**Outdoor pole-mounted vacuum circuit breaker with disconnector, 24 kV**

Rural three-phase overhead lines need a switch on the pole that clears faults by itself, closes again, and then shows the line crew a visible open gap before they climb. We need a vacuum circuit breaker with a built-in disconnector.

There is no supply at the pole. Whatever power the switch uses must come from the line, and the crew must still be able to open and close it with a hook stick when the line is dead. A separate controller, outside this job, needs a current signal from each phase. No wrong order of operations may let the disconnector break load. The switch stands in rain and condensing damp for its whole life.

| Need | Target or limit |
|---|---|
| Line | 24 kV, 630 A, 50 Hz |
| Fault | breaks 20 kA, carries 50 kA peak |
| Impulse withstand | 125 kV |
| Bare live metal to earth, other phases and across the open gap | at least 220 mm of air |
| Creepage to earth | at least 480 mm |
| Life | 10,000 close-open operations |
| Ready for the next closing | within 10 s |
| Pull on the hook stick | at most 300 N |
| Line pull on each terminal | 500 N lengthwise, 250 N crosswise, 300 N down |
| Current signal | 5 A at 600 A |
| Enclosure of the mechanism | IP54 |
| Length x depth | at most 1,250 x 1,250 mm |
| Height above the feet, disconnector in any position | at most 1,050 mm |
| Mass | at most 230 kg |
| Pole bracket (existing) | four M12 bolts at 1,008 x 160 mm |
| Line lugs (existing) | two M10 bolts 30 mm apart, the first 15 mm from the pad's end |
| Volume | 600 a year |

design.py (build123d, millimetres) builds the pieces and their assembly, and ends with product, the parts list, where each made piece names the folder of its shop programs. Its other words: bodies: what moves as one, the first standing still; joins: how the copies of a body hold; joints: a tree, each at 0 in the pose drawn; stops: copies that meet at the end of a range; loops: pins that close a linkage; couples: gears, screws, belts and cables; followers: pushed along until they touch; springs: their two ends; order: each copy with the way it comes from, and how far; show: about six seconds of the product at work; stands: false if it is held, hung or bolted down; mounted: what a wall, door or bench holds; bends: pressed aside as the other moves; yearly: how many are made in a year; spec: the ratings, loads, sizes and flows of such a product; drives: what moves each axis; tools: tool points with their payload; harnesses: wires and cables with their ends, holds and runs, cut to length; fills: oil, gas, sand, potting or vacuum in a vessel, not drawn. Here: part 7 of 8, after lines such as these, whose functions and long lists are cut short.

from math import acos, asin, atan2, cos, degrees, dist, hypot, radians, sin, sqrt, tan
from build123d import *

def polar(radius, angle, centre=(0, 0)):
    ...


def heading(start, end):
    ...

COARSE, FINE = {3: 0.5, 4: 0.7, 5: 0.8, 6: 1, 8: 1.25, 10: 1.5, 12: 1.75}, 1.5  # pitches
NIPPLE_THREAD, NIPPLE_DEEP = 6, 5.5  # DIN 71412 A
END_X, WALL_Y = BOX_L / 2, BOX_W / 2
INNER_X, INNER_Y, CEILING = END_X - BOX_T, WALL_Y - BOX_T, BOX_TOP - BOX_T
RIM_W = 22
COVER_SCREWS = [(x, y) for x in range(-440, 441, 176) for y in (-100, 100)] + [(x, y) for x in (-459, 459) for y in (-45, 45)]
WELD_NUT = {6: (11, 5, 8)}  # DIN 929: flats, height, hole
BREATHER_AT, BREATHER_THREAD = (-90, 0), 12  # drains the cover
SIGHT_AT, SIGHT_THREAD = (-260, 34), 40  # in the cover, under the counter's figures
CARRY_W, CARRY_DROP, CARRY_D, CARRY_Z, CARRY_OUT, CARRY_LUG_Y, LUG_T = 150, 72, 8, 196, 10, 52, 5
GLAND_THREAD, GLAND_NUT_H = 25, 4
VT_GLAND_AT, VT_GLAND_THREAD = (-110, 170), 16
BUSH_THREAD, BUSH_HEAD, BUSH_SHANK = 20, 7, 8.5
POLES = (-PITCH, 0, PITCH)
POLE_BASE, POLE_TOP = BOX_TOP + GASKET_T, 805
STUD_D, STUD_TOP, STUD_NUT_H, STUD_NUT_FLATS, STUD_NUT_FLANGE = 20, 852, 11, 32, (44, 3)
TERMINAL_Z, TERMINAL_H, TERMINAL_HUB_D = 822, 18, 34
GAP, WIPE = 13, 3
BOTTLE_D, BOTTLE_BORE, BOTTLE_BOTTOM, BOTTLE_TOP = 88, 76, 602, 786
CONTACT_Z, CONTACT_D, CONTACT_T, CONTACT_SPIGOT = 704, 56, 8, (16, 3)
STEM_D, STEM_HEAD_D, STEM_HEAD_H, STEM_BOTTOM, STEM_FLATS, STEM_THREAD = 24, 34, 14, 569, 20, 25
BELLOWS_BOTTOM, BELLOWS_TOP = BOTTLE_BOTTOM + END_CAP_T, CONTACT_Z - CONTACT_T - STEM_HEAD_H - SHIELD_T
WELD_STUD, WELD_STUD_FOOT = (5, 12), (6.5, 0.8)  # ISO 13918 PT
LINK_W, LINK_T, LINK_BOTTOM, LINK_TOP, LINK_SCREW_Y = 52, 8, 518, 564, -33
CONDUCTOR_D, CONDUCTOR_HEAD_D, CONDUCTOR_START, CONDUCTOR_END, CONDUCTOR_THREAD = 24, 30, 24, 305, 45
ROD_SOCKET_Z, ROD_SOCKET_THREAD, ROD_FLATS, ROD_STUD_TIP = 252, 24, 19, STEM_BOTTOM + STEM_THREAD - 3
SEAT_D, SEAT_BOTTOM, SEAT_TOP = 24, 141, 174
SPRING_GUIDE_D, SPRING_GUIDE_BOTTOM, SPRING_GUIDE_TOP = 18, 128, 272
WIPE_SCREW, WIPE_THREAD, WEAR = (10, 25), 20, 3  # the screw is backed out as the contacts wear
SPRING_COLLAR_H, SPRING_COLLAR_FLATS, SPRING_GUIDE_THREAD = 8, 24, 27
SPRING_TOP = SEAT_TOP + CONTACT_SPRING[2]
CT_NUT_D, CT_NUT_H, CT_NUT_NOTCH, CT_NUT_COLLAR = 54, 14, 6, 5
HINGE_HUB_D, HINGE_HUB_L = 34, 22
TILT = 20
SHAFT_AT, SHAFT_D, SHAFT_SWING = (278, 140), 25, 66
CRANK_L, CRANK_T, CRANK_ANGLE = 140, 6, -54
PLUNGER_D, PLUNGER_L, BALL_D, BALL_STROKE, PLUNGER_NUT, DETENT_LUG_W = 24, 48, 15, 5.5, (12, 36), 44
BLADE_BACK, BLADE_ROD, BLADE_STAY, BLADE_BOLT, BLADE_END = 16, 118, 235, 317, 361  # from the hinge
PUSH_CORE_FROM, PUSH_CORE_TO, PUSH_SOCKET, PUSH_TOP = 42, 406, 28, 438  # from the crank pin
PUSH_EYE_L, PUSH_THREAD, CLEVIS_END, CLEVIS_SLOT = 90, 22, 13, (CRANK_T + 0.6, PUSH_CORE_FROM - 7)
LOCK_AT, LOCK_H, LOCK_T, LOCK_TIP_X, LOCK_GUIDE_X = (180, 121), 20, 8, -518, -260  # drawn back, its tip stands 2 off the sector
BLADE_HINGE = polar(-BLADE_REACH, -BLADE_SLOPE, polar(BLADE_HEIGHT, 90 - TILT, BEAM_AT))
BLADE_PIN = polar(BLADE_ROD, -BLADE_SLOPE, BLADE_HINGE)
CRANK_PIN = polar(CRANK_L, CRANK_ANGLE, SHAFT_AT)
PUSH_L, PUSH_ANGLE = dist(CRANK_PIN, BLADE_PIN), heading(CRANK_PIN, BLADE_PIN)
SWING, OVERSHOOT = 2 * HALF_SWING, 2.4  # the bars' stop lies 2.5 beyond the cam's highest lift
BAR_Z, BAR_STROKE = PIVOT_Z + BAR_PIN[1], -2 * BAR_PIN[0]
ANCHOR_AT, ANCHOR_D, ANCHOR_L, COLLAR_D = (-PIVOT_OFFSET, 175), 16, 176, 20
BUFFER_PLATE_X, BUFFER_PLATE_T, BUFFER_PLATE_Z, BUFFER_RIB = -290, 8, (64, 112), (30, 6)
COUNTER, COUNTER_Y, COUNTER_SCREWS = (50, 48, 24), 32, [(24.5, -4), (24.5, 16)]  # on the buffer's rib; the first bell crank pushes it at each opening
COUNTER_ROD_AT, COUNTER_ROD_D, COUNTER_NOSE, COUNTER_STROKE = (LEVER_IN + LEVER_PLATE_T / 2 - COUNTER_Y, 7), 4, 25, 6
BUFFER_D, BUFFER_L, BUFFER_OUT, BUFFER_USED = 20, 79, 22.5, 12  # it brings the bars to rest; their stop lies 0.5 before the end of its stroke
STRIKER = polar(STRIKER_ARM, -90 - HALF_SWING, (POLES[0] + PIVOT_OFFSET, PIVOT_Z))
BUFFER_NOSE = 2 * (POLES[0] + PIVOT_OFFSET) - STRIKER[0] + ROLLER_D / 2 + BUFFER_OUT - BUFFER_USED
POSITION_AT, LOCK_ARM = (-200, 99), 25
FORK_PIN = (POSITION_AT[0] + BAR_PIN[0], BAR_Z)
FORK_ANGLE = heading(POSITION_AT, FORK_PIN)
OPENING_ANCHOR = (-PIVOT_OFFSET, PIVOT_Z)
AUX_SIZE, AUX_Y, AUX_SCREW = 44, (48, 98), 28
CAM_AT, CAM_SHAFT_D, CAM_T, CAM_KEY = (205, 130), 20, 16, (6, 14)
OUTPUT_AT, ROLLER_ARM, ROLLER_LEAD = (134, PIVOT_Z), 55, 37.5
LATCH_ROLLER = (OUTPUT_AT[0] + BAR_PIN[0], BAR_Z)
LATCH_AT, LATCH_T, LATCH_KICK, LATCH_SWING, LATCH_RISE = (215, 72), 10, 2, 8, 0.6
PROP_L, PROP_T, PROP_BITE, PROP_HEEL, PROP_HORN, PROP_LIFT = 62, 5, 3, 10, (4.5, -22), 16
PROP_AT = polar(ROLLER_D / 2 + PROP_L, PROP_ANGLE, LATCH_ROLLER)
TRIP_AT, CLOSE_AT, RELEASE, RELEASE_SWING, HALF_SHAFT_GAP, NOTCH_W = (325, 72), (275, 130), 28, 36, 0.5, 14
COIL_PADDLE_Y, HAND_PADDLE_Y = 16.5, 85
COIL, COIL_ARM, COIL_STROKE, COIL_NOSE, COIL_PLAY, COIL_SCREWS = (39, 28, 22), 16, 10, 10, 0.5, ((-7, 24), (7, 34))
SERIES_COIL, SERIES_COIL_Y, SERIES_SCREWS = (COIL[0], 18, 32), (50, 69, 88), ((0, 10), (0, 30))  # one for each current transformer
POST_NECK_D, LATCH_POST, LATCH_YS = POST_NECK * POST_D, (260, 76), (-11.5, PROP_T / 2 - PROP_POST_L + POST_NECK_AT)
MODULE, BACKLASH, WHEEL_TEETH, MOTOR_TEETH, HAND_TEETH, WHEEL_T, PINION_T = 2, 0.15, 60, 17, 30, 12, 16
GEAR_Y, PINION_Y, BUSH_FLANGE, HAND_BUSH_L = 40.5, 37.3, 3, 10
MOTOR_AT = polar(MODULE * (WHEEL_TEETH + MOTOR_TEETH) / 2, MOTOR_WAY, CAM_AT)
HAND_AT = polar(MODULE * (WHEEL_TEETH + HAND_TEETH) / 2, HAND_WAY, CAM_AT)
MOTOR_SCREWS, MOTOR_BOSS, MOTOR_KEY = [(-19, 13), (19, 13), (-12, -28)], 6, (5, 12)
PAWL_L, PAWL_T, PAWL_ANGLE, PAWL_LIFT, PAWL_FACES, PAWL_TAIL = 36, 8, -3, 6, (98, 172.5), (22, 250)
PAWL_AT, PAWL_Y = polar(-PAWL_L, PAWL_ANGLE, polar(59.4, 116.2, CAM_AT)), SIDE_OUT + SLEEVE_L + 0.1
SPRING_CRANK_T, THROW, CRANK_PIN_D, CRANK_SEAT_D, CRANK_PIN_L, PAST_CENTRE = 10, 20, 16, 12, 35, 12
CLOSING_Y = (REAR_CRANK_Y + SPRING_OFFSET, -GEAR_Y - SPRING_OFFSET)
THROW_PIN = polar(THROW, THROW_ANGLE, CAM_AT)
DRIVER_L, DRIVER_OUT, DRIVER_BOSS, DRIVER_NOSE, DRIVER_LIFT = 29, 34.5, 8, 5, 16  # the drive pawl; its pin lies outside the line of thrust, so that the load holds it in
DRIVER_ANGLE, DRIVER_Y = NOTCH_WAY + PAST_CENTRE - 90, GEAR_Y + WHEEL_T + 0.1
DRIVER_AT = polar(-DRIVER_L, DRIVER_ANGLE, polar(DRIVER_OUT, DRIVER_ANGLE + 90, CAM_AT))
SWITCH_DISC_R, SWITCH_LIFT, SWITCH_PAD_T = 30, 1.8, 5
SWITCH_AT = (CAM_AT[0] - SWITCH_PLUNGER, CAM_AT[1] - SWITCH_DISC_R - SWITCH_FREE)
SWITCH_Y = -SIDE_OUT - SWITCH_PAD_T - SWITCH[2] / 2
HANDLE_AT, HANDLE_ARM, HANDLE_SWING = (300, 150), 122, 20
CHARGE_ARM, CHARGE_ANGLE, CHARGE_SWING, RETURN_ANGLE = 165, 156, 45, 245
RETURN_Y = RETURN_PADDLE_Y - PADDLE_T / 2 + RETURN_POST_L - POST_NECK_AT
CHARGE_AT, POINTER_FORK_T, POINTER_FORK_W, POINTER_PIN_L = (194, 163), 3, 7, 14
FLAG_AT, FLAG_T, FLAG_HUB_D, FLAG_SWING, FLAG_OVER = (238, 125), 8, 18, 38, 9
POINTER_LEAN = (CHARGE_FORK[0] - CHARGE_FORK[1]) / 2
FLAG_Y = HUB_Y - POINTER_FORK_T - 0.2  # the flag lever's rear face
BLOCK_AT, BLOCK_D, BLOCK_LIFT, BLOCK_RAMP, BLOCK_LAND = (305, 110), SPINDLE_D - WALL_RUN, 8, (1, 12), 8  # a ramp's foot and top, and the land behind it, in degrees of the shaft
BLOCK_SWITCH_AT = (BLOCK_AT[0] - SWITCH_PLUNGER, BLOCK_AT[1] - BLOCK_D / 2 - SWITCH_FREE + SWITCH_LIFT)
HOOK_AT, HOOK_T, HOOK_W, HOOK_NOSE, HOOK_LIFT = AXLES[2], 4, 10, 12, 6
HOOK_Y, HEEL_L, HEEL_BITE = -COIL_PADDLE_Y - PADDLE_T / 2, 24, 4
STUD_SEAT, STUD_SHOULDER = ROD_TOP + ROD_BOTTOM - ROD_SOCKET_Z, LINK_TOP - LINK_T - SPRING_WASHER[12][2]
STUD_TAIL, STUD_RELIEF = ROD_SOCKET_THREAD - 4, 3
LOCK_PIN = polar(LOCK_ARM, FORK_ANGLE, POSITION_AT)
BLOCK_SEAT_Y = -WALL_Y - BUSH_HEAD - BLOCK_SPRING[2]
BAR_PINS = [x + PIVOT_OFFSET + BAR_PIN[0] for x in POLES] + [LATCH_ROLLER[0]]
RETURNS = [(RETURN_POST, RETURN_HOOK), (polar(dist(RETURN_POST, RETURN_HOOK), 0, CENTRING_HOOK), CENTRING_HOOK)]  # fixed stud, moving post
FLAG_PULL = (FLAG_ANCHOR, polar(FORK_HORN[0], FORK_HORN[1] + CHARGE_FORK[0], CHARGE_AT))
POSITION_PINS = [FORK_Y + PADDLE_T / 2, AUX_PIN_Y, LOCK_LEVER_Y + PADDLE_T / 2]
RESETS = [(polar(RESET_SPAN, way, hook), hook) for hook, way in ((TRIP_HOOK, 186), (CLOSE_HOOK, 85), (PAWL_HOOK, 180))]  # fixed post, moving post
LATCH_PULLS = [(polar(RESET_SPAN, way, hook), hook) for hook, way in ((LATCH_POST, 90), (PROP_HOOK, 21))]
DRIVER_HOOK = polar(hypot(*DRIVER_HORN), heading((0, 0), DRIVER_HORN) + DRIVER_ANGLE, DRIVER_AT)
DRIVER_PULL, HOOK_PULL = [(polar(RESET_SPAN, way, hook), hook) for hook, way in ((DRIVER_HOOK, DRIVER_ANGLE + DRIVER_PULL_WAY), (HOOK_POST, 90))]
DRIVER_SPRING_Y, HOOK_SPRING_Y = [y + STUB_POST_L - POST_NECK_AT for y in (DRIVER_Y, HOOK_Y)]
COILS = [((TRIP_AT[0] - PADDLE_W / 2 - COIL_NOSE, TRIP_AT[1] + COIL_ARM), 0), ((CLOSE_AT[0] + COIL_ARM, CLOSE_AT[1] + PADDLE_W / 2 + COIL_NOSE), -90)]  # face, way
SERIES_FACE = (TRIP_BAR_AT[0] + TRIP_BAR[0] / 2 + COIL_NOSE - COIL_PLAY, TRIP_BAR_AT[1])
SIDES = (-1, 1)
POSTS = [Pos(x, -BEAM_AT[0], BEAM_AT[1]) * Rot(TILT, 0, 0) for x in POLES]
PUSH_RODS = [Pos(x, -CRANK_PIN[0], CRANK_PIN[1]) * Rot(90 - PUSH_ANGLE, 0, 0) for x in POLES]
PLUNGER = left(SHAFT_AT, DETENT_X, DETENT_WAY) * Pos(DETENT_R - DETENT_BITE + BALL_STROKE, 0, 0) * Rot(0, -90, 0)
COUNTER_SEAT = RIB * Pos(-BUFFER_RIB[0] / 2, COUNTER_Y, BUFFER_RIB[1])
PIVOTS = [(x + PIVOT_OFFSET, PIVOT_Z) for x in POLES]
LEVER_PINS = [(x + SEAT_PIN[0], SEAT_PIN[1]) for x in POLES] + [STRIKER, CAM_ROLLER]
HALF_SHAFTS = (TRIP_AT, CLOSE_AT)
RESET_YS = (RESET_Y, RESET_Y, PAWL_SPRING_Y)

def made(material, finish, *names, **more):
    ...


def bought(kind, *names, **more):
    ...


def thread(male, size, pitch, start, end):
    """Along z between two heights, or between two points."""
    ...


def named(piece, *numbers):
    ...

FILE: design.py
def nth(piece, k, count):
    """The k-th set of so many copies."""
    return named(piece, *range((k - 1) * count + 1, k * count + 1))


def one(k, *pieces):
    return [f"{piece}-{k}" for piece in pieces]


def joined(how, first, *others):
    return [[first, other, how] for other in others]


def put(copies, way=None, travel=40, **more):
    return {"put": [copies] if isinstance(copies, str) else copies, **({"from": list(way), "travel": travel} if way else {}), **more}


def group(name, *steps):
    return {"group": name, "steps": list(steps)}


def xz(at, y=0):
    return [at[0], y, at[1]]


def yz(at, x=0):
    return [x, -at[0], at[1]]


def way_xz(angle):
    return xz(polar(1, angle))


def spot(place, *at):
    return list((place * Pos(*at)).position)


def aim(place, *way):
    return list((place * Pos(*way)).position - place.position)


def hinge(name, on, moves, at, axis, span=None, **more):
    return {"name": name, "type": "hinge", "on": on, "moves": moves, "at": at, "axis": axis, **({"range": span} if span else {}), **more}


def slide(name, on, moves, at, axis, span, **more):
    return {"name": name, "type": "slide", "on": on, "moves": moves, "at": at, "axis": axis, "range": span, **more}


def tension(copy, body, pins, y):
    """Its eyes swivel on a fixed and a moving pin."""
    return {"copy": copy, "from": ["frame", xz(pins[0], y)], "to": [body, xz(pins[1], y)]}


UP, DOWN, FRONT, REAR, LEFT, RIGHT = [0, 0, 1], [0, 0, -1], [0, -1, 0], [0, 1, 0], [-1, 0, 0], [1, 0, 0]
POST_UP, POST_DOWN, ROD_UP, ROD_DOWN = aim(POSTS[0], *UP), aim(POSTS[0], *DOWN), aim(PUSH_RODS[0], *UP), aim(PUSH_RODS[0], *DOWN)
PHASES = list(enumerate(POLES, 1))
RELEASES = ("trip", "close")
CAPS = ["Red cap-1", "Green cap-1", "Yellow cap-1"]
END_PLATES = one(1, "Duct end plate", "End plate")
STAINLESS, GREY, PLATED = "stainless steel", "#8e8d88 plastic", "zinc steel"
A2 = {"material": STAINLESS, "finish": STAINLESS}  # fasteners in the weather or in the current's path

# The disconnector's four-bar linkage when it is open
OPEN_CRANK_PIN = polar(CRANK_L, CRANK_ANGLE + SHAFT_SWING, SHAFT_AT)
OPEN_REACH = dist(BLADE_HINGE, OPEN_CRANK_PIN)

BLADE_SWING = TILT + heading(BLADE_HINGE, OPEN_CRANK_PIN) + degrees(acos((BLADE_ROD**2 + OPEN_REACH**2 - PUSH_L**2) / (2 * BLADE_ROD * OPEN_REACH)))
POSITION_SWING = -2 * (FORK_ANGLE + 90)
HALF_CHARGE = 180 * WHEEL_TEETH / MOTOR_TEETH  # of the motor: half a turn of the wheel brings up the dog, and the next stretches the springs
TRIPPED = {"trip coil": COIL_STROKE, "latch": -LATCH_SWING}
OPENED = {**TRIPPED, "breaker": SWING}
RELEASED = {"switching": -HANDLE_SWING, "breaker": -OVERSHOOT}

PIECES = {
    **made("stainless steel 304", STAINLESS, "Box shell", "Rear rim", "End plate", "Duct end plate", "Socket duct", "Duct floor", "Duct lid", "Rim strip", "Cover", "Carry lug", "Carry handle", "Earth boss", "Earth stud",
           "Eye boss", "Frame boss", "Handle stop", "Spring stud", "Tie rail", "End rail", "Rail post", "Buffer rib", "Lock guide", "Nameplate", "Rating plate",
           "Position dial", "Charge dial", "CT conduit", "Lock bolt", "Lock lever", "Blade stay", "Blade spacer", "Blade spring", "Push pin", "Blade pin", "Pointer fork", "Position spindle", "Switching spindle",
           "Pointer spindle", "Switching handle", "Charging handle", "Handle hub", "Pointer", "Flag stud", "Block rod", "Block spring", "Strip bracket"),
    **made("stainless steel 420", STAINLESS, "Charging spindle"),
    **made("stainless steel 304", STAINLESS, "Buffer plate", threads=[thread(False, BUFFER_D, 1.5, 0, BUFFER_PLATE_T)]),
    **made("stainless steel 304L", STAINLESS, "End shield", "Bellows shield"),
    **made("nickel alloy Kovar", "nickel", "End cap"),  # it shrinks from the furnace as the ceramic does
    **made("copper OFHC", "copper", "Vapour shield"),  # dead soft, it yields to the ceramic
    **made("stainless steel 316L", STAINLESS, "Bellows"),
    **made("mild steel S235", PLATED, "Arm web", "Arm flange", "Beam", "Beam boss", "Shaft boss", "Disconnector shaft", "Shaft hub", "Shaft crank", "Stop lever", "Lever hub", "Hook lever",
           "Stop pin", "Detent lever", "Detent lug", "Post fitting", "Push clevis", "Sling lug", "VT bracket", "Bracket spacer", "VT seat", "VT base", "Cheek", "Front plate", "Rear plate", "Pillar", "Sleeve", "Latch sleeve", "Cam sleeve",
           "Position fork", "Rocker", "Paddle", "Hand paddle", "Trip arm", "Coil shelf", "Roller spacer", "Block cam", "Block lever", "Flag lever"),
    **made("mild steel S235", PLATED, "Push socket", threads=[thread(False, 12, 1.75, PUSH_TOP - PUSH_CORE_TO + PUSH_SOCKET, PUSH_TOP - PUSH_CORE_TO + PUSH_SOCKET - PUSH_THREAD)]),
    **made("structural steel S355", PLATED, "Bell crank", "Output lever", "Drive bar", "Front crank", "Lock sector", "Closing hook"),
    **made("steel C45", PLATED, "Spring seat", "Hanger", "Bearing housing", "Cup housing", "Pawl lifter", "Return post"),
    **made("steel C45", PLATED, "Rod stud", threads=[thread(True, 12, 1.75, LINK_TOP - STUD_SEAT, ROD_STUD_TIP - STUD_SEAT), thread(True, 12, 1.75, -STUD_TAIL, -STUD_RELIEF)]),
    **made("steel C45", PLATED, "Rod socket", threads=[thread(False, 12, 1.75, 0, ROD_SOCKET_THREAD)]),
    **made("steel C45", PLATED, "Spring guide", threads=[thread(True, 12, 1.75, SPRING_GUIDE_TOP - SPRING_TOP - SPRING_GUIDE_THREAD, SPRING_GUIDE_TOP - SPRING_TOP),
                                                         thread(False, 10, 1.5, SPRING_GUIDE_BOTTOM - SPRING_TOP, SPRING_GUIDE_BOTTOM - SPRING_TOP + WIPE_THREAD)]),
    **made("alloy steel 42CrMo4", "blackened steel", "Pivot pin", "Lever pin", "Bar pin", "Fork pin", "Prop pin", "Axle", "Pawl axle", "Anchor bar", "Crank pin", "Rear crank", "Drive pawl pin"),
    **made("case-hardening steel 16MnCr5", "blackened steel", "Cam", "Cam shaft", "Trip shaft", "Close shaft", "Trip latch", "Prop", "Holding pawl", "Drive pawl", "Charging wheel", "Motor pinion", "Hand pinion", "Clutch race"),
    **made("spring steel", "blackened steel", "Contact spring", "Opening spring", "Closing spring", "Reset spring", "Latch spring", "Trip latch spring", "Return spring", "Flag spring"),
    **made("phosphor bronze", "bronze", "Crank hub", "Hook hub"),
    **made("brass C360", "brass", "Foot insert", "Small insert", "Secondary terminal", "VT stem"),
    **made("brass C260", "brass", "CT screen"),
    **made("brass C360", "nickel", "Wall bush", threads=[thread(True, BUSH_THREAD, FINE, -BUSH_SHANK, -1.5 * FINE)]),
    **made("brass C360", "brass", "Stud nut", threads=[thread(False, STUD_D, 1.5, 0, STUD_NUT_H)]),
    **made("brass C360", "brass", "CT nut", threads=[thread(False, CONDUCTOR_D, 1.5, 0, CT_NUT_H)]),
    **made("copper ETP", "silver", "Blade bar", "Fixed contact", "Stem clamp"),
    **made("laminated busbar copper", "silver", "Flexible link"),
    **made("copper ETP", "copper", "VT lead", "Start lead", "Finish lead", "Core earth", "Core tag"),
    **made("copper ETP", "silver", "Top terminal", threads=[thread(False, STUD_D, 1.5, 0, TERMINAL_H)]),
    **made("copper ETP", "silver", "Hinge clamp", threads=[thread(False, CONDUCTOR_D, 1.5, (0, 0, 0), (HINGE_HUB_L, 0, 0))]),
    **made("copper ETP", "silver", "Lower conductor", threads=[thread(True, CONDUCTOR_D, 1.5, CONDUCTOR_END - CONDUCTOR_THREAD, CONDUCTOR_END)]),
    **made("copper OFHC", "silver", "Fixed stem", threads=[thread(True, STUD_D, 1.5, POLE_TOP - CONTACT_Z - CONTACT_T, STUD_TOP - CONTACT_Z - CONTACT_T)]),
    **made("copper OFHC", "silver", "Moving stem", threads=[thread(False, 12, 1.75, CONTACT_Z - CONTACT_T - STEM_BOTTOM, CONTACT_Z - CONTACT_T - STEM_BOTTOM - STEM_THREAD)]),
    **made("copper-chromium contact", "copper", "Contact", "Moving contact"),
    **made("ceramic Al2O3", "white", "Envelope"),
    **made("cast epoxy", GREY, "Pole housing", "CT body"),
    **made("cast epoxy", "#5d5d66 plastic", "VT body"),
    **made("cast epoxy", "#8a3b2a plastic", "Drive rod"),
    **made("G10 laminate", "#4a4a52 plastic", "VT lid"),
    **made("PA6 cast", "white plastic", "Stem guide"),
    **made("G10 laminate", "#b9b36a plastic", "Switch pad"),
    **made("pultruded GRP", "#c9cf9a plastic", "Post core", "Push core"),
    **made("silicone HTV", "#85847f rubber", "Post sheds", "Push sheds", "Buffer layer", "Core pad"),
    **made("silicone", "#db5a45 rubber", "VT boot"),
    **{name: {"folder": "tip_cap", "material": "silicone", "finish": f"{colour} rubber"} for name, colour in (("Red cap", "#f8504e"), ("Green cap", "#35b686"), ("Yellow cap", "#f4d935"))},
    **{name: {"folder": "tag", "material": "aluminium 5052-H32", "finish": f"{colour} paint"} for name, colour in (("Open tag", "#45a878"), ("Close tag", "#cc3c48"), ("Charge tag", "#e8c832"))},
    **made("rubber EPDM", "black rubber", "CT gasket", "Rod diaphragm"),
    **made("foam", "black rubber", "Cover gasket", "Pole gasket", "Lid gasket"),  # closed-cell EPDM
    **made("grain-oriented electrical steel", "steel", "CT core", "VT core"),
    **made("copper winding", "copper", "CT winding", "VT secondary", "VT screen", "VT primary"),
    **made("insulation winding", "#d8c58c plastic", "VT former", "VT barrier"),
    **bought("ISO4017 M12x20", "Earth bolt", **A2),
    **bought("hexagon bolt with a plain shank, ISO 4014 M10 x 80, stainless A2", "Blade bolt", **A2, threads=[thread(True, 10, 1.5, -80, -54)]),
    **bought("ISO4017 M10x60", "Bracket bolt", **A2),
    **bought("ISO4017 M10x25", "Pole bolt", "VT bolt", **A2),
    **bought("ISO4017 M10x20", "Frame bolt", "Lead bolt", **A2),
    **bought("ISO4017 M10x16", "VT base bolt", **A2),
    **bought("ISO4017 M8x35", "Clamp bolt", **A2),
    **bought("ISO4017 M8x16", "Plate bolt"),
    **bought("ISO4017 M10x20", "Hanger bolt"),
    **bought("ISO4017 M6x12", "Cover screw", "Spindle screw", **A2),
    **bought("ISO4017 M5x12", "Auxiliary switch screw", **A2),
    **bought("ISO4762 M8x25", "Link screw", **A2),
    **bought("ISO4762 M8x20", "Pad screw", **A2),
    **bought("ISO4762 M8x16", "Post screw", **A2),
    **bought("ISO4762 M6x30", "Lifter screw"),
    **bought("ISO4762 M5x16", "Motor screw"),
    **bought("ISO4762 M5x12", "Housing screw"),
    **bought("ISO4762 M5x12", "VT lid screw", **A2),
    **bought("ISO4762 M5x10", "Earth screw", **A2),
    **bought("ISO4762 M5x10", "Shelf screw"),
    **bought("ISO4762 M5x8", "VT terminal screw", **A2),
    **bought("ISO4762 M4x10", "Heater screw", **A2),
    **bought("ISO4762 M3x8", "Socket screw", **A2),
    **bought("ISO4762 M3x20", "Switch screw"),
    **bought("ISO4762 M3x20", "Protector screw", **A2),
    **bought("ISO4762 M3x6", "Strip bracket screw", **A2),
    **bought("ISO4762 M3x12", "Strip screw", "Counter screw"),
    **bought("ISO4762 M3x10", "Coil screw"),
    **bought("ISO4762 M3x6", "Overcurrent coil screw"),
    **bought("ISO4762 M3x5", "Thermostat screw", "Relay screw", **A2),
    **bought("ISO4032 M10", "Lead nut", **A2),
    **bought("ISO4032 M8", "Clamp nut", "VT terminal nut", **A2),
    **bought("ISO4032 M5", "Guide nut", **A2),
    **bought("weld stud ISO 13918 PT M5 x 12, stainless A2", "Guide stud", **A2, threads=[thread(True, 5, COARSE[5], 1.5, WELD_STUD[1])]),
    **bought("conical spring washer DIN 6796 for M5, stainless A2", "Guide washer", **A2),
    **bought("ISO4035 M12", "Setting nut"),
    **bought("ISO4035 M10", "Wipe nut"),
    **bought("ISO4026 M10x25", "Wipe screw"),
    **bought("ISO4035 M20x1.5", "Buffer nut"),
    **bought("ISO4035 M24", "Plunger nut", **A2),
    **bought("ISO7040 M10", "Blade nut", "VT nut", **A2),
    **bought("ISO7089 M12", "Earth washer", **A2),
    **bought("ISO7089 M10", "Beam washer", "Blade washer", "Bracket washer", **A2),
    **bought("conical spring washer DIN 6796 for M8, stainless A2", "Link washer", "Clamp washer", **A2),
    **bought("conical spring washer DIN 6796 for M10, stainless A2", "Lead washer", "Pole washer", "Frame washer", **A2),
    **bought("conical spring washer DIN 6796 for M12, stainless A2", "Stem washer", **A2),
    **bought("stainless steel strapping 16 x 0.5, with its seal", "Core band", flexible=True, **A2),
    **bought("spacer ring 6.2 x 9 x 2, stainless A2", "Cover ring", **A2),
    **bought("ball plunger M24 x 48, socket, stainless, 127 to 237 N", "Detent plunger", **A2, grams=120, threads=[thread(True, PLUNGER_D, 3, -PLUNGER_L, 0)]),
    **bought("ball plunger M24 x 48, socket, stainless, 127 to 237 N", "Detent ball", material="hardened stainless steel", finish=STAINLESS, grams=14),
    **bought("push-in sealing bush for a hole of 11, cable 6.5 to 7.5", "Sealing bush", material="rubber EPDM", finish="black rubber"),
    **bought("RIVET 3x6", "Lever rivet", material="aluminium", finish="aluminium"),
    **bought("RIVET 3x5", "Handle rivet", material="aluminium", finish="aluminium"),
    **bought("grease nipple M6, DIN 71412 A, straight, stainless A2", "Grease nipple", **A2, grams=3.1, threads=[thread(True, NIPPLE_THREAD, 1, -NIPPLE_DEEP, 0)]),
    **bought("DIN6799 8", "Pin clip"),
    **bought("DIN6799 9", "Pivot clip"),
    **bought("DIN6799 12", "Spindle clip"),
    **bought("split pin ISO 1234 3.2 x 20, stainless A2", "Split pin", **A2, set=True),
    **bought("grooved pin with a neck for a spring, DIN 1469 C, 4 x 8", "Stub post", material="steel C45", finish="steel"),
    **bought("ISO2338 8x26", "Driving pin"),
    **bought("grooved pin with a neck for a spring, DIN 1469 C, 4 x 36", "Spring post", material="steel C45", finish="steel"),
    **bought("grooved pin with a neck for a spring, DIN 1469 C, 4 x 26", "Short spring post", material="steel C45", finish="steel"),
    **bought("grooved pin with a neck for a spring, DIN 1469 C, 4 x 16", "Prop post", "Fork post", "Wheel post", material="steel C45", finish="steel"),
    **bought("ISO2338 6x50", "Trip bar"),
    **bought("slotted spring pin ISO 8752 4 x 14, heavy duty", "Pointer pin", material="spring steel", finish="blackened steel"),
    **bought("slotted spring pin ISO 8752 4 x 8, heavy duty", "Flag pin", material="spring steel", finish="blackened steel"),
    **bought("ORING 14x2", "Spindle seal"),
    **bought("cable grommet, bore 8, for a hole of 13 in plate of 8", "Grommet", material="rubber EPDM", finish="black rubber"),
    **bought("cable grommet, bore 28, for a hole of 34 in plate of 3", "Duct grommet", material="rubber EPDM", finish="black rubber"),
    **bought("large washer ISO 7093 M6, stainless A2", "Spindle washer", material="stainless steel", finish=STAINLESS),
    **bought("slotted spring pin ISO 8752 4 x 22, heavy duty", "Hub pin", material="spring steel", finish="blackened steel"),
    **bought("slotted spring pin ISO 8752 5 x 40, heavy duty", "Crank cross pin", material="spring steel", finish="blackened steel"),
    **bought("slotted spring pin ISO 8752 5 x 30, heavy duty", "Race pin", material="spring steel", finish="blackened steel"),
    **bought("slotted spring pin ISO 8752 5 x 24, heavy duty, hardened stainless", "Handle pin", material="stainless steel 420", finish=STAINLESS),
    **bought("slotted spring pin ISO 8752 8 x 32, heavy duty, stainless", "Shaft pin", material="stainless steel", finish=STAINLESS),
    **bought("round-ended shaft key 6 x 6 x 14", "Cam key", material="steel C45", finish="steel"),
    **bought("round-ended shaft key 5 x 5 x 12", "Motor key", material="steel C45", finish="steel"),
    **bought("flanged sintered bush 20 x 26 x 15, flange 32 x 3", "Cam bush", material="sintered bronze", finish="bronze"),
    **bought("drawn cup needle bearing with roller clutch HFL2026, 20 x 26 x 26, 28 N m", "Needle cup", material="bearing steel", finish="steel", grams=17),
    **bought("drawn cup needle bearing with roller clutch HFL2026, 20 x 26 x 26, 28 N m", "Needle cage", material="bearing steel", finish="steel", grams=13),
    **bought("yoke track roller NATV10, 10 x 30 x 15, full of needles", "Roller", material="bearing steel", finish="steel", grams=65),
    **bought("flanged sintered bush 14 x 20 x 14, flange 26 x 3", "Pinion bush", material="sintered bronze", finish="bronze"),
    **bought("flanged sintered bush 14 x 20 x 10, flange 26 x 3", "Spindle bush", material="sintered bronze", finish="bronze"),
    **bought("wrapped bronze bush 25 x 28 x 25, with grease pockets and oil hole", "Shaft bush", material="bronze", finish="bronze"),
    **bought("drawn cup needle bearing with roller clutch HFL2530, 25 x 32 x 30, 66 N m", "Roller clutch", material="hardened steel", finish="steel", grams=44),
    **bought("drawn cup needle bearing HK1412, 14 x 20 x 12", "Half-shaft bearing", material="bearing steel", finish="steel", grams=10.5),
    **bought("eye bolt DIN580 M8, 140 kg, stainless A2", "Lifting eye", material="stainless steel", finish=STAINLESS, grams=47, threads=[thread(True, 8, 1.25, -13, 0)]),
    **bought("eye bolt DIN444 B M12x90, galvanised", "Push eye", material="zinc steel", finish=PLATED, grams=105, threads=[thread(True, 12, 1.75, -PUSH_EYE_L, 30 - PUSH_EYE_L)]),
    **bought("nickel-plated tube gland M25 x 1.5 for 14 mm, IP68", "Conduit gland", material="brass", finish="nickel", threads=[thread(True, GLAND_THREAD, 1.5, -8, 0)]),
    **bought("nickel-plated gland M16 x 1.5 for a cable of 6 to 8 mm, IP68", "Supply gland", material="brass", finish="nickel", threads=[thread(True, VT_GLAND_THREAD, 1.5, -8, 0)]),
    **{name: {"bought": f"brass gland locknut M{size} x 1.5", "material": "brass", "finish": "nickel", "threads": [thread(False, size, 1.5, 0, GLAND_NUT_H)]}
       for name, size in (("Conduit gland nut", GLAND_THREAD), ("Bush nut", BUSH_THREAD), ("Supply gland nut", VT_GLAND_THREAD), ("Breather nut", BREATHER_THREAD), ("Sight glass nut", SIGHT_THREAD))},
    **bought("sight glass M40 x 1.5 with seal, IP66", "Sight glass", material="polycarbonate", finish="clear", threads=[thread(True, SIGHT_THREAD, FINE, -9, 0)]),
    **bought("breather drain M12 x 1.5 with sintered filter and seal, IP66", "Breather", **A2, threads=[thread(True, BREATHER_THREAD, FINE, -10, 0)]),
    **bought("hexagon weld nut DIN 929 for M6, stainless A2", "Cover nut", **A2, threads=[thread(False, 6, 1, -0.75, WELD_NUT[6][1])]),
    **bought("self-limiting PTC enclosure heater 220 V 15 W, 70 C, with thermal fuse", "Heater", material="aluminium", finish="aluminium", grams=55),
    **bought("bimetal disc thermostat switch, 250 V 10 A, opens at 30 C, tabs 4.8", "Thermostat", material="PBT", finish="black plastic", grams=5),
    **bought("circular bayonet panel socket, 19 crimp contacts for 0.5 to 2.5 mm2, 500 V 13 A, IP67, with cap; it shorts the transformer pins when unplugged", "Control socket", material="aluminium", finish="nickel", grams=70),
    **bought("screw terminal block, 12 ways, 4 mm2, 450 V 32 A, with sockets for a bridge", "Terminal strip", material="PA6", finish="white plastic", grams=55),
    **bought("plug-in bridge for a terminal block, 4 prongs at 20, 32 A", "Terminal bridge", material="brass", finish="nickel"),
    **bought("current transformer open-circuit protector, 3 phases, 10 A, shorts above 150 V, screw terminals in and out", "CT protector", material="PBT", finish="grey plastic", grams=50),
    **bought("bolt-on fuse link with offset tags at 38 centres, 240 V 4 A gG", "Fuse link", material="ceramic and copper", finish="white", grams=5),
    **bought("anti-pumping relay module, coil 220 V 1 W, self-holding, one break contact 8 A, screw terminals", "Anti-pump relay", material="PBT", finish="grey plastic", grams=35),
    **bought("getter ring 48 x 38 x 0.5, zirconium alloy on steel strip", "Getter", material="steel", finish="steel", grams=3),
    **bought("oil buffer M20 x 1.5, stroke 12.5, 41 J", "Buffer body", material="steel", finish="blackened steel", grams=133, threads=[thread(True, BUFFER_D, 1.5, -3, -71)]),
    **bought("oil buffer M20 x 1.5, stroke 12.5, 41 J", "Buffer rod", material="hardened steel", finish="chrome", grams=16),
    **bought("rotary auxiliary switch 4 NO + 4 NC, 250 V 10 A, hollow shaft", "Auxiliary switch case", material="PBT", finish="black plastic", grams=170,
             threads=[thread(False, 5, 0.8, (side * AUX_SCREW, 0, INNER_Y), (side * AUX_SCREW, 0, INNER_Y - 11)) for side in SIDES]),
    **bought("rotary auxiliary switch 4 NO + 4 NC, 250 V 10 A, hollow shaft", "Auxiliary switch rotor", material="PBT", finish="black plastic", grams=20),
    **bought("worm gear motor with output freewheel, 220 V 70 W, 27 rpm, 12 N m", "Motor case", material="aluminium and steel", finish="dark grey paint", grams=1500,
             threads=[thread(False, 5, 0.8, (*at, 0), (*at, 12)) for at in MOTOR_SCREWS]),
    **bought("worm gear motor with output freewheel, 220 V 70 W, 27 rpm, 12 N m", "Motor shaft", material="hardened steel", finish="steel", grams=145),
    **bought("push solenoid 220 V, 330 W pulse, frame 39 x 28 x 22, stroke 10", "Release coil", material="steel and copper", finish=PLATED, grams=120,
             threads=[thread(False, 3, 0.5, (-back, across, 0), (-back, across, 5)) for across, back in COIL_SCREWS]),
    **bought("push solenoid 220 V, 330 W pulse, frame 39 x 28 x 22, stroke 10", "Release plunger", material="steel", finish="steel", grams=22),
    **bought("overcurrent release solenoid 0.22 ohm, 6 A continuous, picks up at 30 A, 200 W pulse, frame 39 x 18 x 32, stroke 10", "Overcurrent coil", material="steel and copper", finish=PLATED, grams=115,
             threads=[thread(False, 3, 0.5, (-back, across, 0), (-back, across, 5)) for across, back in SERIES_SCREWS]),
    **bought("overcurrent release solenoid 0.22 ohm, 6 A continuous, picks up at 30 A, 200 W pulse, frame 39 x 18 x 32, stroke 10", "Overcurrent plunger", material="steel", finish="steel", grams=22),
    **bought("push-rod stroke counter, 5 digits, no reset, stroke 4 to 6", "Counter case", material="acetal", finish="black plastic", grams=70,
             threads=[thread(False, 3, 0.5, (*at, 0), (*at, 8)) for at in COUNTER_SCREWS]),
    **bought("push-rod stroke counter, 5 digits, no reset, stroke 4 to 6", "Counter rod", material="hardened steel", finish="steel", grams=4),
    **bought("limit microswitch, V3 size, two circuits 1 NO + 1 NC, 5 A 250 V, tabs 4.8", "Cut-off switch", material="PBT", finish="black plastic", grams=6),
    **bought("limit microswitch, V3 size, two circuits 1 NO + 1 NC, 5 A 250 V, tabs 4.8", "Cut-off plunger", material="PBT", finish="red plastic", grams=0.2),
    **bought("limit microswitch, V3 size, 5 A 250 V, tabs 4.8", "Block switch", material="PBT", finish="black plastic", grams=6),
    **bought("limit microswitch, V3 size, 5 A 250 V, tabs 4.8", "Block plunger", material="PBT", finish="red plastic", grams=0.2),
}

BODIES = {
    "frame": ["Box shell-1"],
    "shaft": [*one(1, "Disconnector shaft", "Stop lever", "Detent lever", "Lever hub", "Lock sector", "Block cam", "Hook lever", "Open tag", "Close tag"), *nth("Lever rivet", 1, 4), *nth("Shaft hub", 1, 5), *nth("Shaft crank", 1, 3), *nth("Shaft pin", 1, 7)],
    **{f"push rod {k}": [*one(k, "Push clevis", "Push core", "Push socket", "Push sheds", "Push eye", "Push pin", "Split pin"), f"Setting nut-{k + 3}"] for k, _ in PHASES},
    **{f"blade {k}": [*nth("Blade bar", k, 2), *one(k, "Blade stay", "Blade spacer"), *nth("Blade spring", k, 4), *nth("Blade washer", k, 4), *nth("Blade bolt", k, 2), *nth("Blade nut", k, 2),
                      CAPS[k - 1], f"Blade pin-{k}", f"Split pin-{k + 3}"] for k, _ in PHASES},
    "detent ball": ["Detent ball-1"],
    "output": [*named("Output lever", 1, 2), "Crank hub-4", "Lever pin-5", "Pin clip-5", "Roller-2", *nth("Roller spacer", 2, 2)],
    "bar": [*named("Drive bar", 1, 2), *nth("Bar pin", 1, 4), *named("Pin clip", 6, 7, 8, 9), "Fork pin-1", "Sleeve-1", "Pivot clip-5", "Roller-3", *nth("Roller spacer", 3, 2)],
    **{f"crank {k}": [*nth("Bell crank", k, 2), *one(k, "Crank hub", "Lever pin", "Pin clip"), *(["Lever pin-4", "Pin clip-4", "Roller-1", *nth("Roller spacer", 1, 2)] if k == 1 else [])] for k, _ in PHASES},
    **{f"rod {k}": [*one(k, "Moving stem", "Bellows shield", "Moving contact", "Stem clamp", "Stem washer", "Rod stud", "Drive rod", "Rod socket", "Setting nut", "Spring guide", "Wipe screw", "Wipe nut"),
                    f"Rod socket-{k + 3}"] for k, _ in PHASES},
    **{f"seat {k}": [f"Spring seat-{k}"] for k, _ in PHASES},
    "buffer rod": ["Buffer rod-1"],
    "counter rod": ["Counter rod-1"],
    "position spindle": [*one(1, "Position spindle", "Position fork", "Lock lever", "Auxiliary switch rotor", "Pointer", "Spindle washer", "Spindle screw"), "Driving pin-3", *named("Hub pin", 6, 7, 8)],
    "lock bolt": ["Lock bolt-1"],
    "block rod": ["Block rod-1"],
    "block plunger": ["Block plunger-1"],
    "trip latch": ["Trip latch-1", "Spring post-3", "Prop pin-1", "Pin clip-10"],
    "prop": one(1, "Prop", "Prop post"),
    "trip shaft": [*one(1, "Trip shaft", "Paddle", "Trip arm", "Trip bar"), "Short spring post-3", *named("Hub pin", 1, 2, 10), *named("Spindle clip", 1, 2)],
    "close shaft": ["Close shaft-1", "Paddle-2", "Block lever-1", *named("Hub pin", 3, 4, 12), "Short spring post-4", *named("Spindle clip", 3, 4)],
    "trip paddle": ["Hand paddle-1"],
    "close paddle": ["Hand paddle-2"],
    "trip plunger": ["Release plunger-1"],
    "close plunger": ["Release plunger-2"],
    **{f"overcurrent plunger {k}": [f"Overcurrent plunger-{k}"] for k, _ in PHASES},
    "switching handle": [*one(1, "Switching spindle", "Switching handle", "Rocker"), *named("Driving pin", 1, 2), "Paddle-4", "Return post-2", *named("Hub pin", 9, 11), *one(3, "Spindle washer", "Spindle screw"),
                         *one(2, "Open tag", "Close tag"), *nth("Handle rivet", 1, 4)],
    "charging handle": [*one(1, "Charging spindle", "Charging handle", "Handle hub", "Handle pin", "Clutch race", "Race pin", "Charge tag", "Return post"), "Paddle-3", "Hub pin-5", "Spindle clip-7",
                        *named("Handle rivet", 5, 6)],
    "cam shaft": [*one(1, "Cam shaft", "Cam key", "Cam", "Rear crank", "Front crank"), *named("Cam sleeve", 1, 2), *named("Crank cross pin", 1, 2), *named("Crank pin", 1, 2), "Pointer pin-1"],
    "charge pointer": [*one(1, "Pointer spindle", "Pointer fork", "Fork post"), *one(2, "Pointer", "Spindle washer", "Spindle screw")],
    "flag lever": one(1, "Flag lever", "Flag pin"),
    "wheel": one(1, "Charging wheel", "Wheel post", "Cam bush"),
    "drive pawl": [*one(1, "Drive pawl", "Drive pawl pin", "Stub post"), "Pin clip-12"],
    "closing hook": [*one(1, "Closing hook", "Hook hub"), "Stub post-2"],
    "pawl": ["Holding pawl-1", "Short spring post-5"],
    "motor shaft": [*one(1, "Motor shaft", "Motor pinion", "Motor key"), "Spindle clip-8"],
    "hand pinion": ["Hand pinion-1", "Roller clutch-1"],
    "cut-off plunger": ["Cut-off plunger-1"],
    **{f"carry handle {k}": [f"Carry handle-{k}"] for k in (1, 2)},
}

JOINS = [
    *joined("weld", "Box shell-1", *END_PLATES, *named("Rim strip", 1, 2), *one(1, "Buffer plate", "Buffer rib", "Lock guide", "Earth stud", "Flag stud"), *nth("Spring stud", 1, 4), *nth("Handle stop", 1, 4), *nth("Rail post", 1, 6), "Rail post-11"),  # TIG
    *joined("weld", "Box shell-1", *nth("Eye boss", 1, 4), *nth("Frame boss", 1, 6)),  # tight all round
    *[join for k in (1, 2) for join in joined("weld", f"Tie rail-{k}", *nth("Rail post", k, 3))],
    *[[f"Rail post-{n}", other, "weld"] for k, plate in enumerate(END_PLATES, 1) for n in (2 * k + 5, 2 * k + 6) for other in (plate, f"End rail-{k}")], ["Buffer plate-1", "Buffer rib-1", "weld"],
    *joined("weld", "Box shell-1", *one(1, "Nameplate", "Position dial", "Charge dial")),  # spot welds
    *[[f"Cover nut-{n}", f"Rim strip-{1 + (x > 0)}" if abs(y) < WALL_Y - RIM_W else "Rear rim-1" if y > 0 else "Box shell-1", "weld"] for n, (x, y) in enumerate(COVER_SCREWS, 1)],  # projection welds
    *joined("weld", "Rear rim-1", "Box shell-1", "Handle stop-4", *END_PLATES, *named("Rim strip", 1, 2)),
    *joined("weld", "Duct end plate-1", *one(1, "Rim strip", "Earth boss", "Socket duct", "Duct floor", "Duct lid"), *named("Carry lug", 1, 2)),
    *joined("weld", "Socket duct-1", "Duct floor-1", "Duct lid-1"),
    *joined("weld", "End plate-1", "Rim strip-2", "Earth boss-2", "Rating plate-1", *named("Carry lug", 3, 4)),
    *[join for k in (1, 2) for join in joined("weld", f"Arm web-{k}", "Beam-1", *one(k, "Arm flange", "Shaft boss"))],  # MAG, galvanised afterwards
    *joined("weld", "Arm web-1", "Detent lug-1", *named("Stop pin", 1, 2)), *joined("weld", "Beam-1", *named("Beam boss", 1, 2), *named("Sling lug", 1, 2), *named("Arm flange", 1, 2)),
    *joined("weld", "Lever hub-1", "Lock sector-1", "Hook lever-1"),
    *joined("weld", "Shaft hub-4", "Stop lever-1", "Detent lever-1"), ["VT bracket-1", "VT seat-1", "weld"], ["Pointer spindle-1", "Pointer fork-1", "weld"],
    ["Charging handle-1", "Handle hub-1", "weld"], ["Block cam-1", "Shaft hub-5", "weld"],
    *[[f"Shaft bush-{k}", f"Shaft boss-{k}", "press"] for k in (1, 2)],
    *joined("overmould", "VT body-1", *one(1, "Core band", "VT former", "VT secondary", "VT barrier", "VT primary", "Start lead", "Finish lead"), *nth("Foot insert", 4, 4), *nth("Small insert", 1, 3),
            *[copy for k in (1, 2) for copy in one(k, "VT stem", "VT lead", "Secondary terminal", "Core pad", "Core earth")]),
    *[join for k, insert in ((1, 13), (2, 16)) for join in ([f"Core pad-{k}", f"VT core-{k}", "overmould"], *joined("solder", f"Core earth-{k}", f"VT core-{k}", f"Foot insert-{insert}"))],
    *joined("glue", "VT secondary-1", "VT former-1", "VT screen-1"), *joined("glue", "VT barrier-1", "VT screen-1", "VT primary-1"),  # wound on each other and varnished
    *joined("press", "Crank hub-4", *named("Output lever", 1, 2)),
    *joined("press", "Front plate-1", *named("Short spring post", 1, 2, 6), *named("Spring post", 1, 2)),
    *joined("press", "Rear plate-1", "Spring post-4", "Pinion bush-1", "Spindle bush-1"),
    *[[f"Cup housing-{n}", f"Half-shaft bearing-{n}", "press"] for n in range(1, 5)],
    *[join for k, side in enumerate(("Front", "Rear"), 1) for join in joined("glue", f"{side} plate-1", *nth("Cup housing", k, 2))],  # retaining compound takes up their play
    *[[f"Bearing housing-{k}", f"Needle cup-{k}", "press"] for k in (1, 2)],
    *joined("press", "Charging wheel-1", "Cam bush-1", "Wheel post-1"),
    *joined("press", "Drive pawl-1", "Drive pawl pin-1", "Stub post-1"), *joined("press", "Closing hook-1", "Hook hub-1", "Stub post-2"),
    ["Terminal bridge-1", "Terminal strip-1", "press"],
    *joined("press", "Rocker-1", *named("Driving pin", 1, 2)),
    *[[*pair, "press"] for pair in (("Paddle-1", "Short spring post-3"), ("Paddle-2", "Short spring post-4"), ("Trip latch-1", "Spring post-3"), ("Paddle-3", "Return post-1"), ("Paddle-4", "Return post-2"),
                                    ("Prop-1", "Prop post-1"), ("VT body-1", "Sealing bush-4"), ("Lock lever-1", "Driving pin-3"), ("Pointer fork-1", "Fork post-1"), ("Flag lever-1", "Flag pin-1"),
                                    ("Rear crank-1", "Crank pin-1"), ("Front crank-1", "Crank pin-2"), ("Hand pinion-1", "Roller clutch-1"),
                                    ("Crank pin-1", "Pointer pin-1"), ("Holding pawl-1", "Short spring post-5"), ("Trip arm-1", "Trip bar-1"))],
    *joined("press", "Disconnector shaft-1", *nth("Shaft pin", 1, 7)),
    *joined("press", "Cam shaft-1", *named("Crank cross pin", 1, 2)),
    *[[f"{spindle}-1", f"Hub pin-{n}", "press"] for n, spindle in enumerate(2 * ["Trip shaft"] + 2 * ["Close shaft"] + ["Charging spindle"] + 3 * ["Position spindle"] + ["Switching spindle", "Trip shaft", "Switching spindle", "Close shaft"], 1)],
    *joined("press", "Charging spindle-1", "Race pin-1", "Handle pin-1"),
    *joined("press", "VT body-1", *named("VT boot", 1, 2)),  # stretched over the bushings' heads by hand
    *[[f"VT lead-{k}", f"VT stem-{k}", "solder"] for k in (1, 2)],
    *joined("crimp", "VT primary-1", *named("VT lead", 1, 2)), *joined("crimp", "VT secondary-1", *one(1, "Start lead", "Finish lead")),  # cold splices, which spare the insulation
    ["Start lead-1", "Secondary terminal-1", "solder"], ["Finish lead-1", "Secondary terminal-2", "solder"],
]
for k, _ in PHASES:
    JOINS += [
        *joined("braze", f"Envelope-{k}", *nth("End cap", k, 2), f"Vapour shield-{k}"),
        *joined("braze", f"Fixed stem-{k}", f"End cap-{2 * k}", f"Contact-{k}"),
        *joined("braze", f"Moving stem-{k}", f"Bellows shield-{k}", f"Moving contact-{k}"),
        [f"Bellows-{k}", f"End cap-{2 * k - 1}", "braze"], [f"Getter-{k}", f"End cap-{2 * k}", "weld"], *joined("weld", f"End cap-{2 * k - 1}", *nth("Guide stud", k, 2)),
        *[[f"End shield-{n}", f"End cap-{n}", "braze"] for n in (2 * k - 1, 2 * k)],
        [f"Core tag-{k}", f"CT winding-{k}", "solder"], [f"Sealing bush-{k}", f"CT conduit-{k}", "press"],
        *joined("overmould", f"Buffer layer-{k}", f"Envelope-{k}", f"End cap-{2 * k - 1}"),
        *joined("overmould", f"Pole housing-{k}", *one(k, "Buffer layer", "Fixed stem", "Lower conductor"), f"End cap-{2 * k}", *nth("Foot insert", k, 4)),
        *joined("overmould", f"Drive rod-{k}", *named("Rod socket", k, k + 3)), [f"Rod diaphragm-{k}", f"Pole housing-{k}", "glue"],
        *joined("overmould", f"CT body-{k}", *one(k, "CT winding", "CT conduit", "CT screen")), [f"CT winding-{k}", f"CT core-{k}", "glue"],  # wound on the taped core and varnished
        *joined("crimp", f"Post core-{k}", *nth("Post fitting", k, 2)),
        *joined("overmould", f"Post sheds-{k}", f"Post core-{k}", *nth("Post fitting", k, 2)),
        *joined("crimp", f"Push core-{k}", *one(k, "Push clevis", "Push socket")),
        *joined("overmould", f"Push sheds-{k}", *one(k, "Push core", "Push clevis", "Push socket")),
        *joined("press", f"Crank hub-{k}", *nth("Bell crank", k, 2)),
        [f"Top terminal-{k}", f"Fixed stem-{k}", "clamp"], [f"Hinge clamp-{k}", f"Lower conductor-{k}", "clamp"],
        [f"Shaft crank-{k}", f"Shaft hub-{k}", "weld"], [CAPS[k - 1], f"Blade bar-{2 * k}", "snap"],
    ]

JOINTS = [
    hinge("disconnector", "frame", "shaft", yz(SHAFT_AT), LEFT, [0, SHAFT_SWING], after=OPENED, holds_by=["Blade bar-2", "Hinge clamp-1"]),  # when open, the ball detent holds it too
    slide("detent", "frame", "detent ball", spot(PLUNGER, 0, 0, 0), aim(PLUNGER, *DOWN), [0, BALL_STROKE]),
    *[hinge(f"push rod {k}", "shaft", f"push rod {k}", yz(CRANK_PIN, x), LEFT) for k, x in PHASES],  # its loop limits it
    *[hinge(f"blade {k}", "frame", f"blade {k}", yz(BLADE_HINGE, x), LEFT, [0, BLADE_SWING], holds_by=[f"Blade bar-{2 * k}", f"Hinge clamp-{k}"]) for k, x in PHASES],
    hinge("breaker", "frame", "output", xz(OUTPUT_AT), FRONT, [-OVERSHOOT, SWING], after=TRIPPED),
    hinge("drive bar", "output", "bar", xz(LATCH_ROLLER), FRONT),  # its loops keep it level
    *[hinge(f"bell crank {k}", "frame", f"crank {k}", xz(PIVOTS[k - 1]), FRONT, [-OVERSHOOT, SWING]) for k, _ in PHASES],
    *[slide(f"contact {k}", "frame", f"rod {k}", [x, 0, BOTTLE_BOTTOM], UP, [-GAP, 0]) for k, x in PHASES],
    *[slide(f"spring seat {k}", "frame", f"seat {k}", [x, 0, SEAT_TOP], UP, [-GAP - WIPE, 1.7]) for k, x in PHASES],
    slide("buffer", "frame", "buffer rod", [BUFFER_NOSE, 0, STRIKER[1]], RIGHT, [0, BUFFER_USED]),
    slide("counter", "frame", "counter rod", spot(COUNTER_SEAT, 0, *COUNTER_ROD_AT), RIGHT, [0, COUNTER_STROKE]),
    hinge("position pointer", "frame", "position spindle", xz(POSITION_AT), FRONT, [-4.5, POSITION_SWING]),
    slide("interlock", "frame", "lock bolt", yz(LOCK_AT, LOCK_GUIDE_X), RIGHT, [-2, 2 * (POSITION_AT[0] - LOCK_PIN[0])]),
    slide("closing block", "frame", "block rod", xz(BLOCK_AT, -WALL_Y), REAR, [0, BLOCK_LIFT]),
    slide("block switch", "frame", "block plunger", [BLOCK_AT[0], SWITCH_Y, BLOCK_SWITCH_AT[1]], UP, [0, SWITCH_LIFT]),
    hinge("latch", "frame", "trip latch", xz(LATCH_AT), FRONT, [-LATCH_SWING, LATCH_RISE], after={"trip coil": COIL_STROKE}),  # the handle or an overcurrent coil frees it as well
    hinge("prop", "trip latch", "prop", xz(PROP_AT), FRONT, [-PROP_LIFT, 0]),
    *[hinge(f"hand {name}", "frame", f"{name} paddle", xz(at, HAND_PADDLE_Y), FRONT, [-RELEASE_SWING, 0]) for name, at in zip(RELEASES, HALF_SHAFTS)],
    *[hinge(name, f"{name} paddle", f"{name} shaft", xz(at, HAND_PADDLE_Y), FRONT, [-RELEASE_SWING, 0]) for name, at in zip(RELEASES, HALF_SHAFTS)],
    *[slide(f"{name} coil", "frame", f"{name} plunger", xz(face, COIL_PADDLE_Y), way_xz(way), [0, COIL_STROKE], **more) for name, (face, way), more in zip(RELEASES, COILS, ({}, {"after": OPENED}))],
    hinge("closing hook", "frame", "closing hook", xz(HOOK_AT, HOOK_Y), FRONT, [0, HOOK_LIFT]),
    *[slide(f"overcurrent {k}", "frame", f"overcurrent plunger {k}", xz(SERIES_FACE, y), LEFT, [0, COIL_STROKE]) for k, y in enumerate(SERIES_COIL_Y, 1)],
    hinge("switching", "frame", "switching handle", xz(HANDLE_AT, WALL_Y), FRONT, [-HANDLE_SWING, HANDLE_SWING], after=OPENED),  # while the breaker is closed, the closing hook leaves it the way to trip only

    hinge("charging", "frame", "charging handle", xz(HAND_AT, WALL_Y), FRONT, [0, CHARGE_SWING]),
    hinge("motor", "frame", "motor shaft", xz(MOTOR_AT), FRONT, after=RELEASED),  # it charges with the breaker open too, and needs the release only to turn on past the charged place
    hinge("wheel", "frame", "wheel", xz(CAM_AT, GEAR_Y), FRONT),
    hinge("hand pinion", "frame", "hand pinion", xz(HAND_AT, GEAR_Y), FRONT),
    hinge("cam", "wheel", "cam shaft", xz(CAM_AT, GEAR_Y), FRONT, [PAST_CENTRE - 180, PAST_CENTRE], after=RELEASED),
    hinge("pawl", "frame", "pawl", xz(PAWL_AT, PAWL_Y), FRONT, [0, PAWL_LIFT]),
    hinge("drive pawl", "wheel", "drive pawl", xz(DRIVER_AT, DRIVER_Y), FRONT, [0, DRIVER_LIFT]),
    hinge("flag", "frame", "flag lever", xz(FLAG_AT, FLAG_Y), FRONT, [-FLAG_SWING, FLAG_OVER]),
    hinge("charge pointer", "frame", "charge pointer", xz(CHARGE_AT, WALL_Y), FRONT, [-FLAG_OVER, -2 * POINTER_LEAN]),
    slide("cut-off", "frame", "cut-off plunger", [CAM_AT[0], SWITCH_Y, SWITCH_AT[1]], UP, [0, SWITCH_LIFT]),
    *[hinge(f"carry handle {k}", "frame", f"carry handle {k}", [side * (END_X + CARRY_OUT), 0, CARRY_Z], [0, -side, 0], slack=True) for k, side in enumerate(SIDES, 1)],
]

LOOPS = [
    *[{"between": [f"push rod {k}", f"blade {k}"], "at": yz(BLADE_PIN, x), "axis": LEFT} for k, x in PHASES],
    *[{"between": ["bar", f"crank {k}"], "at": [BAR_PINS[k - 1], 0, BAR_Z], "axis": FRONT} for k, _ in PHASES],
    *[{"between": [f"seat {k}", f"crank {k}"], "type": "slot", "at": xz(LEVER_PINS[k - 1]), "axis": FRONT, "along": RIGHT} for k, _ in PHASES],
    {"between": ["position spindle", "bar"], "type": "slot", "at": xz(FORK_PIN, POSITION_PINS[0]), "axis": FRONT, "along": way_xz(FORK_ANGLE)},
    {"between": ["lock bolt", "position spindle"], "type": "slot", "at": xz(LOCK_PIN, -LOCK_AT[0]), "axis": FRONT, "along": UP},
]

FOLLOWERS = [
    *[{"joint": f"contact {k}", "between": one(k, "Wipe screw", "Lever pin"), "toward": 1} for k, _ in PHASES],
    {"joint": "detent", "between": one(1, "Detent ball", "Detent lever"), "toward": -1},
    {"joint": "buffer", "between": ["Buffer rod-1", "Roller-1"], "toward": -1},
    {"joint": "counter", "between": ["Counter rod-1", "Bell crank-2"], "toward": -1},
    *[{"joint": f"hand {name}", "between": [f"Hand paddle-{k}", f"Driving pin-{3 - k}"], "toward": 1} for k, name in enumerate(RELEASES, 1)],
    *[{"joint": name, "between": one(k, "Paddle", "Release plunger"), "toward": 1} for k, name in enumerate(RELEASES, 1)],
    *[{"joint": f"overcurrent {k}", "between": [f"Overcurrent plunger-{k}", "Trip bar-1"], "toward": 1} for k, _ in PHASES],  # the load current, not a spring, draws them against the bar
    {"joint": "cut-off", "between": ["Cut-off plunger-1", "Front crank-1"], "toward": 1},
    {"joint": "prop", "between": ["Prop-1", "Roller-3"], "toward": 1},
    {"joint": "pawl", "between": ["Holding pawl-1", "Charging wheel-1"], "toward": -1},
    {"joint": "drive pawl", "between": one(1, "Drive pawl", "Rear crank", "Pawl lifter"), "toward": -1},
    {"joint": "closing hook", "between": one(1, "Closing hook", "Block lever", "Drive bar"), "toward": -1},
    {"joint": "flag", "between": ["Flag lever-1", "Pointer pin-1"], "toward": -1},
    {"joint": "charge pointer", "between": one(1, "Pointer fork", "Flag pin"), "toward": 1},
    {"joint": "closing block", "between": one(1, "Block rod", "Block cam"), "toward": -1},
    {"joint": "block switch", "between": one(1, "Block plunger", "Block rod"), "toward": 1},
]

STOPS = [
    *[{"joint": "disconnector", "at": at, "between": ["Stop lever-1", f"Stop pin-{n}"]} for at, n in ((0, 1), (SHAFT_SWING, 2))],
    *[{"joint": "breaker", "at": at, "between": ["Drive bar-1", "Buffer plate-1"]} for at in (-OVERSHOOT, SWING)],
    *[{"joint": f"contact {k}", "at": 0, "between": one(k, "Contact", "Moving contact")} for k, _ in PHASES],
    *[{"joint": "switching", "at": at, "between": ["Switching handle-1", f"Handle stop-{n}"]} for at, n in ((-HANDLE_SWING, 1), (HANDLE_SWING, 2))],
    *[{"joint": "charging", "at": at, "between": ["Charging handle-1", f"Handle stop-{n}"]} for at, n in ((0, 3), (CHARGE_SWING, 4))],
    *[{"joint": name, "at": at, "between": [f"Hub pin-{2 * k}", f"Hand paddle-{k}"]} for k, name in enumerate(RELEASES, 1) for at in (-RELEASE_SWING, 0)],
    *[{"joint": "latch", "at": at, "between": ["Trip latch-1", "Axle-3"]} for at in (-LATCH_SWING, LATCH_RISE)],
    {"joint": "prop", "at": 0, "between": ["Prop-1", "Trip latch-1"]},
    {"joint": "flag", "at": -FLAG_SWING, "between": ["Flag lever-1", "Spring stud-4"]},
    {"joint": "cam", "at": PAST_CENTRE, "between": ["Rear crank-1", "Drive pawl-1"]},
]

SPRINGS = [
    *[{"copy": f"Contact spring-{k}", "from": [f"seat {k}", [x, 0, SEAT_TOP]], "to": [f"rod {k}", [x, 0, SPRING_TOP]]} for k, x in PHASES],
    *[{"copy": f"Bellows-{k}", "from": ["frame", [x, 0, BELLOWS_BOTTOM]], "to": [f"rod {k}", [x, 0, BELLOWS_TOP]]} for k, x in PHASES],
    *[{"copy": f"Flexible link-{k}", "from": ["frame", [x, LINK_SCREW_Y, LINK_BOTTOM + LINK_T]], "to": [f"rod {k}", [x, -10, LINK_TOP]]} for k, x in PHASES],
    tension("Opening spring-1", "bar", (OPENING_ANCHOR, FORK_PIN), 0),
    tension("Flag spring-1", "charge pointer", FLAG_PULL, RETURN_Y),
    tension("Latch spring-2", "closing hook", HOOK_PULL, HOOK_SPRING_Y),
    {"copy": "Reset spring-4", "from": ["wheel", xz(DRIVER_PULL[0], DRIVER_SPRING_Y)], "to": ["drive pawl", xz(DRIVER_HOOK, DRIVER_SPRING_Y)]},
    {"copy": "Block spring-1", "from": ["block rod", xz(BLOCK_AT, BLOCK_SEAT_Y)], "to": ["frame", xz(BLOCK_AT, -WALL_Y - BUSH_HEAD)]},
    *[tension(f"Closing spring-{k}", "cam shaft", (ANCHOR_AT, THROW_PIN), y) for k, y in enumerate(CLOSING_Y, 1)],
    *[tension(f"Reset spring-{k + 1}", body, RESETS[k], RESET_YS[k]) for k, body in enumerate(("trip shaft", "close shaft", "pawl"))],
    tension("Trip latch spring-1", "trip latch", LATCH_PULLS[0], LATCH_YS[0]),
    tension("Latch spring-1", "prop", LATCH_PULLS[1], LATCH_YS[1]),
    *[tension(f"Return spring-{k + 1}", body, RETURNS[k], RETURN_Y) for k, body in enumerate(("charging handle", "switching handle"))],
]
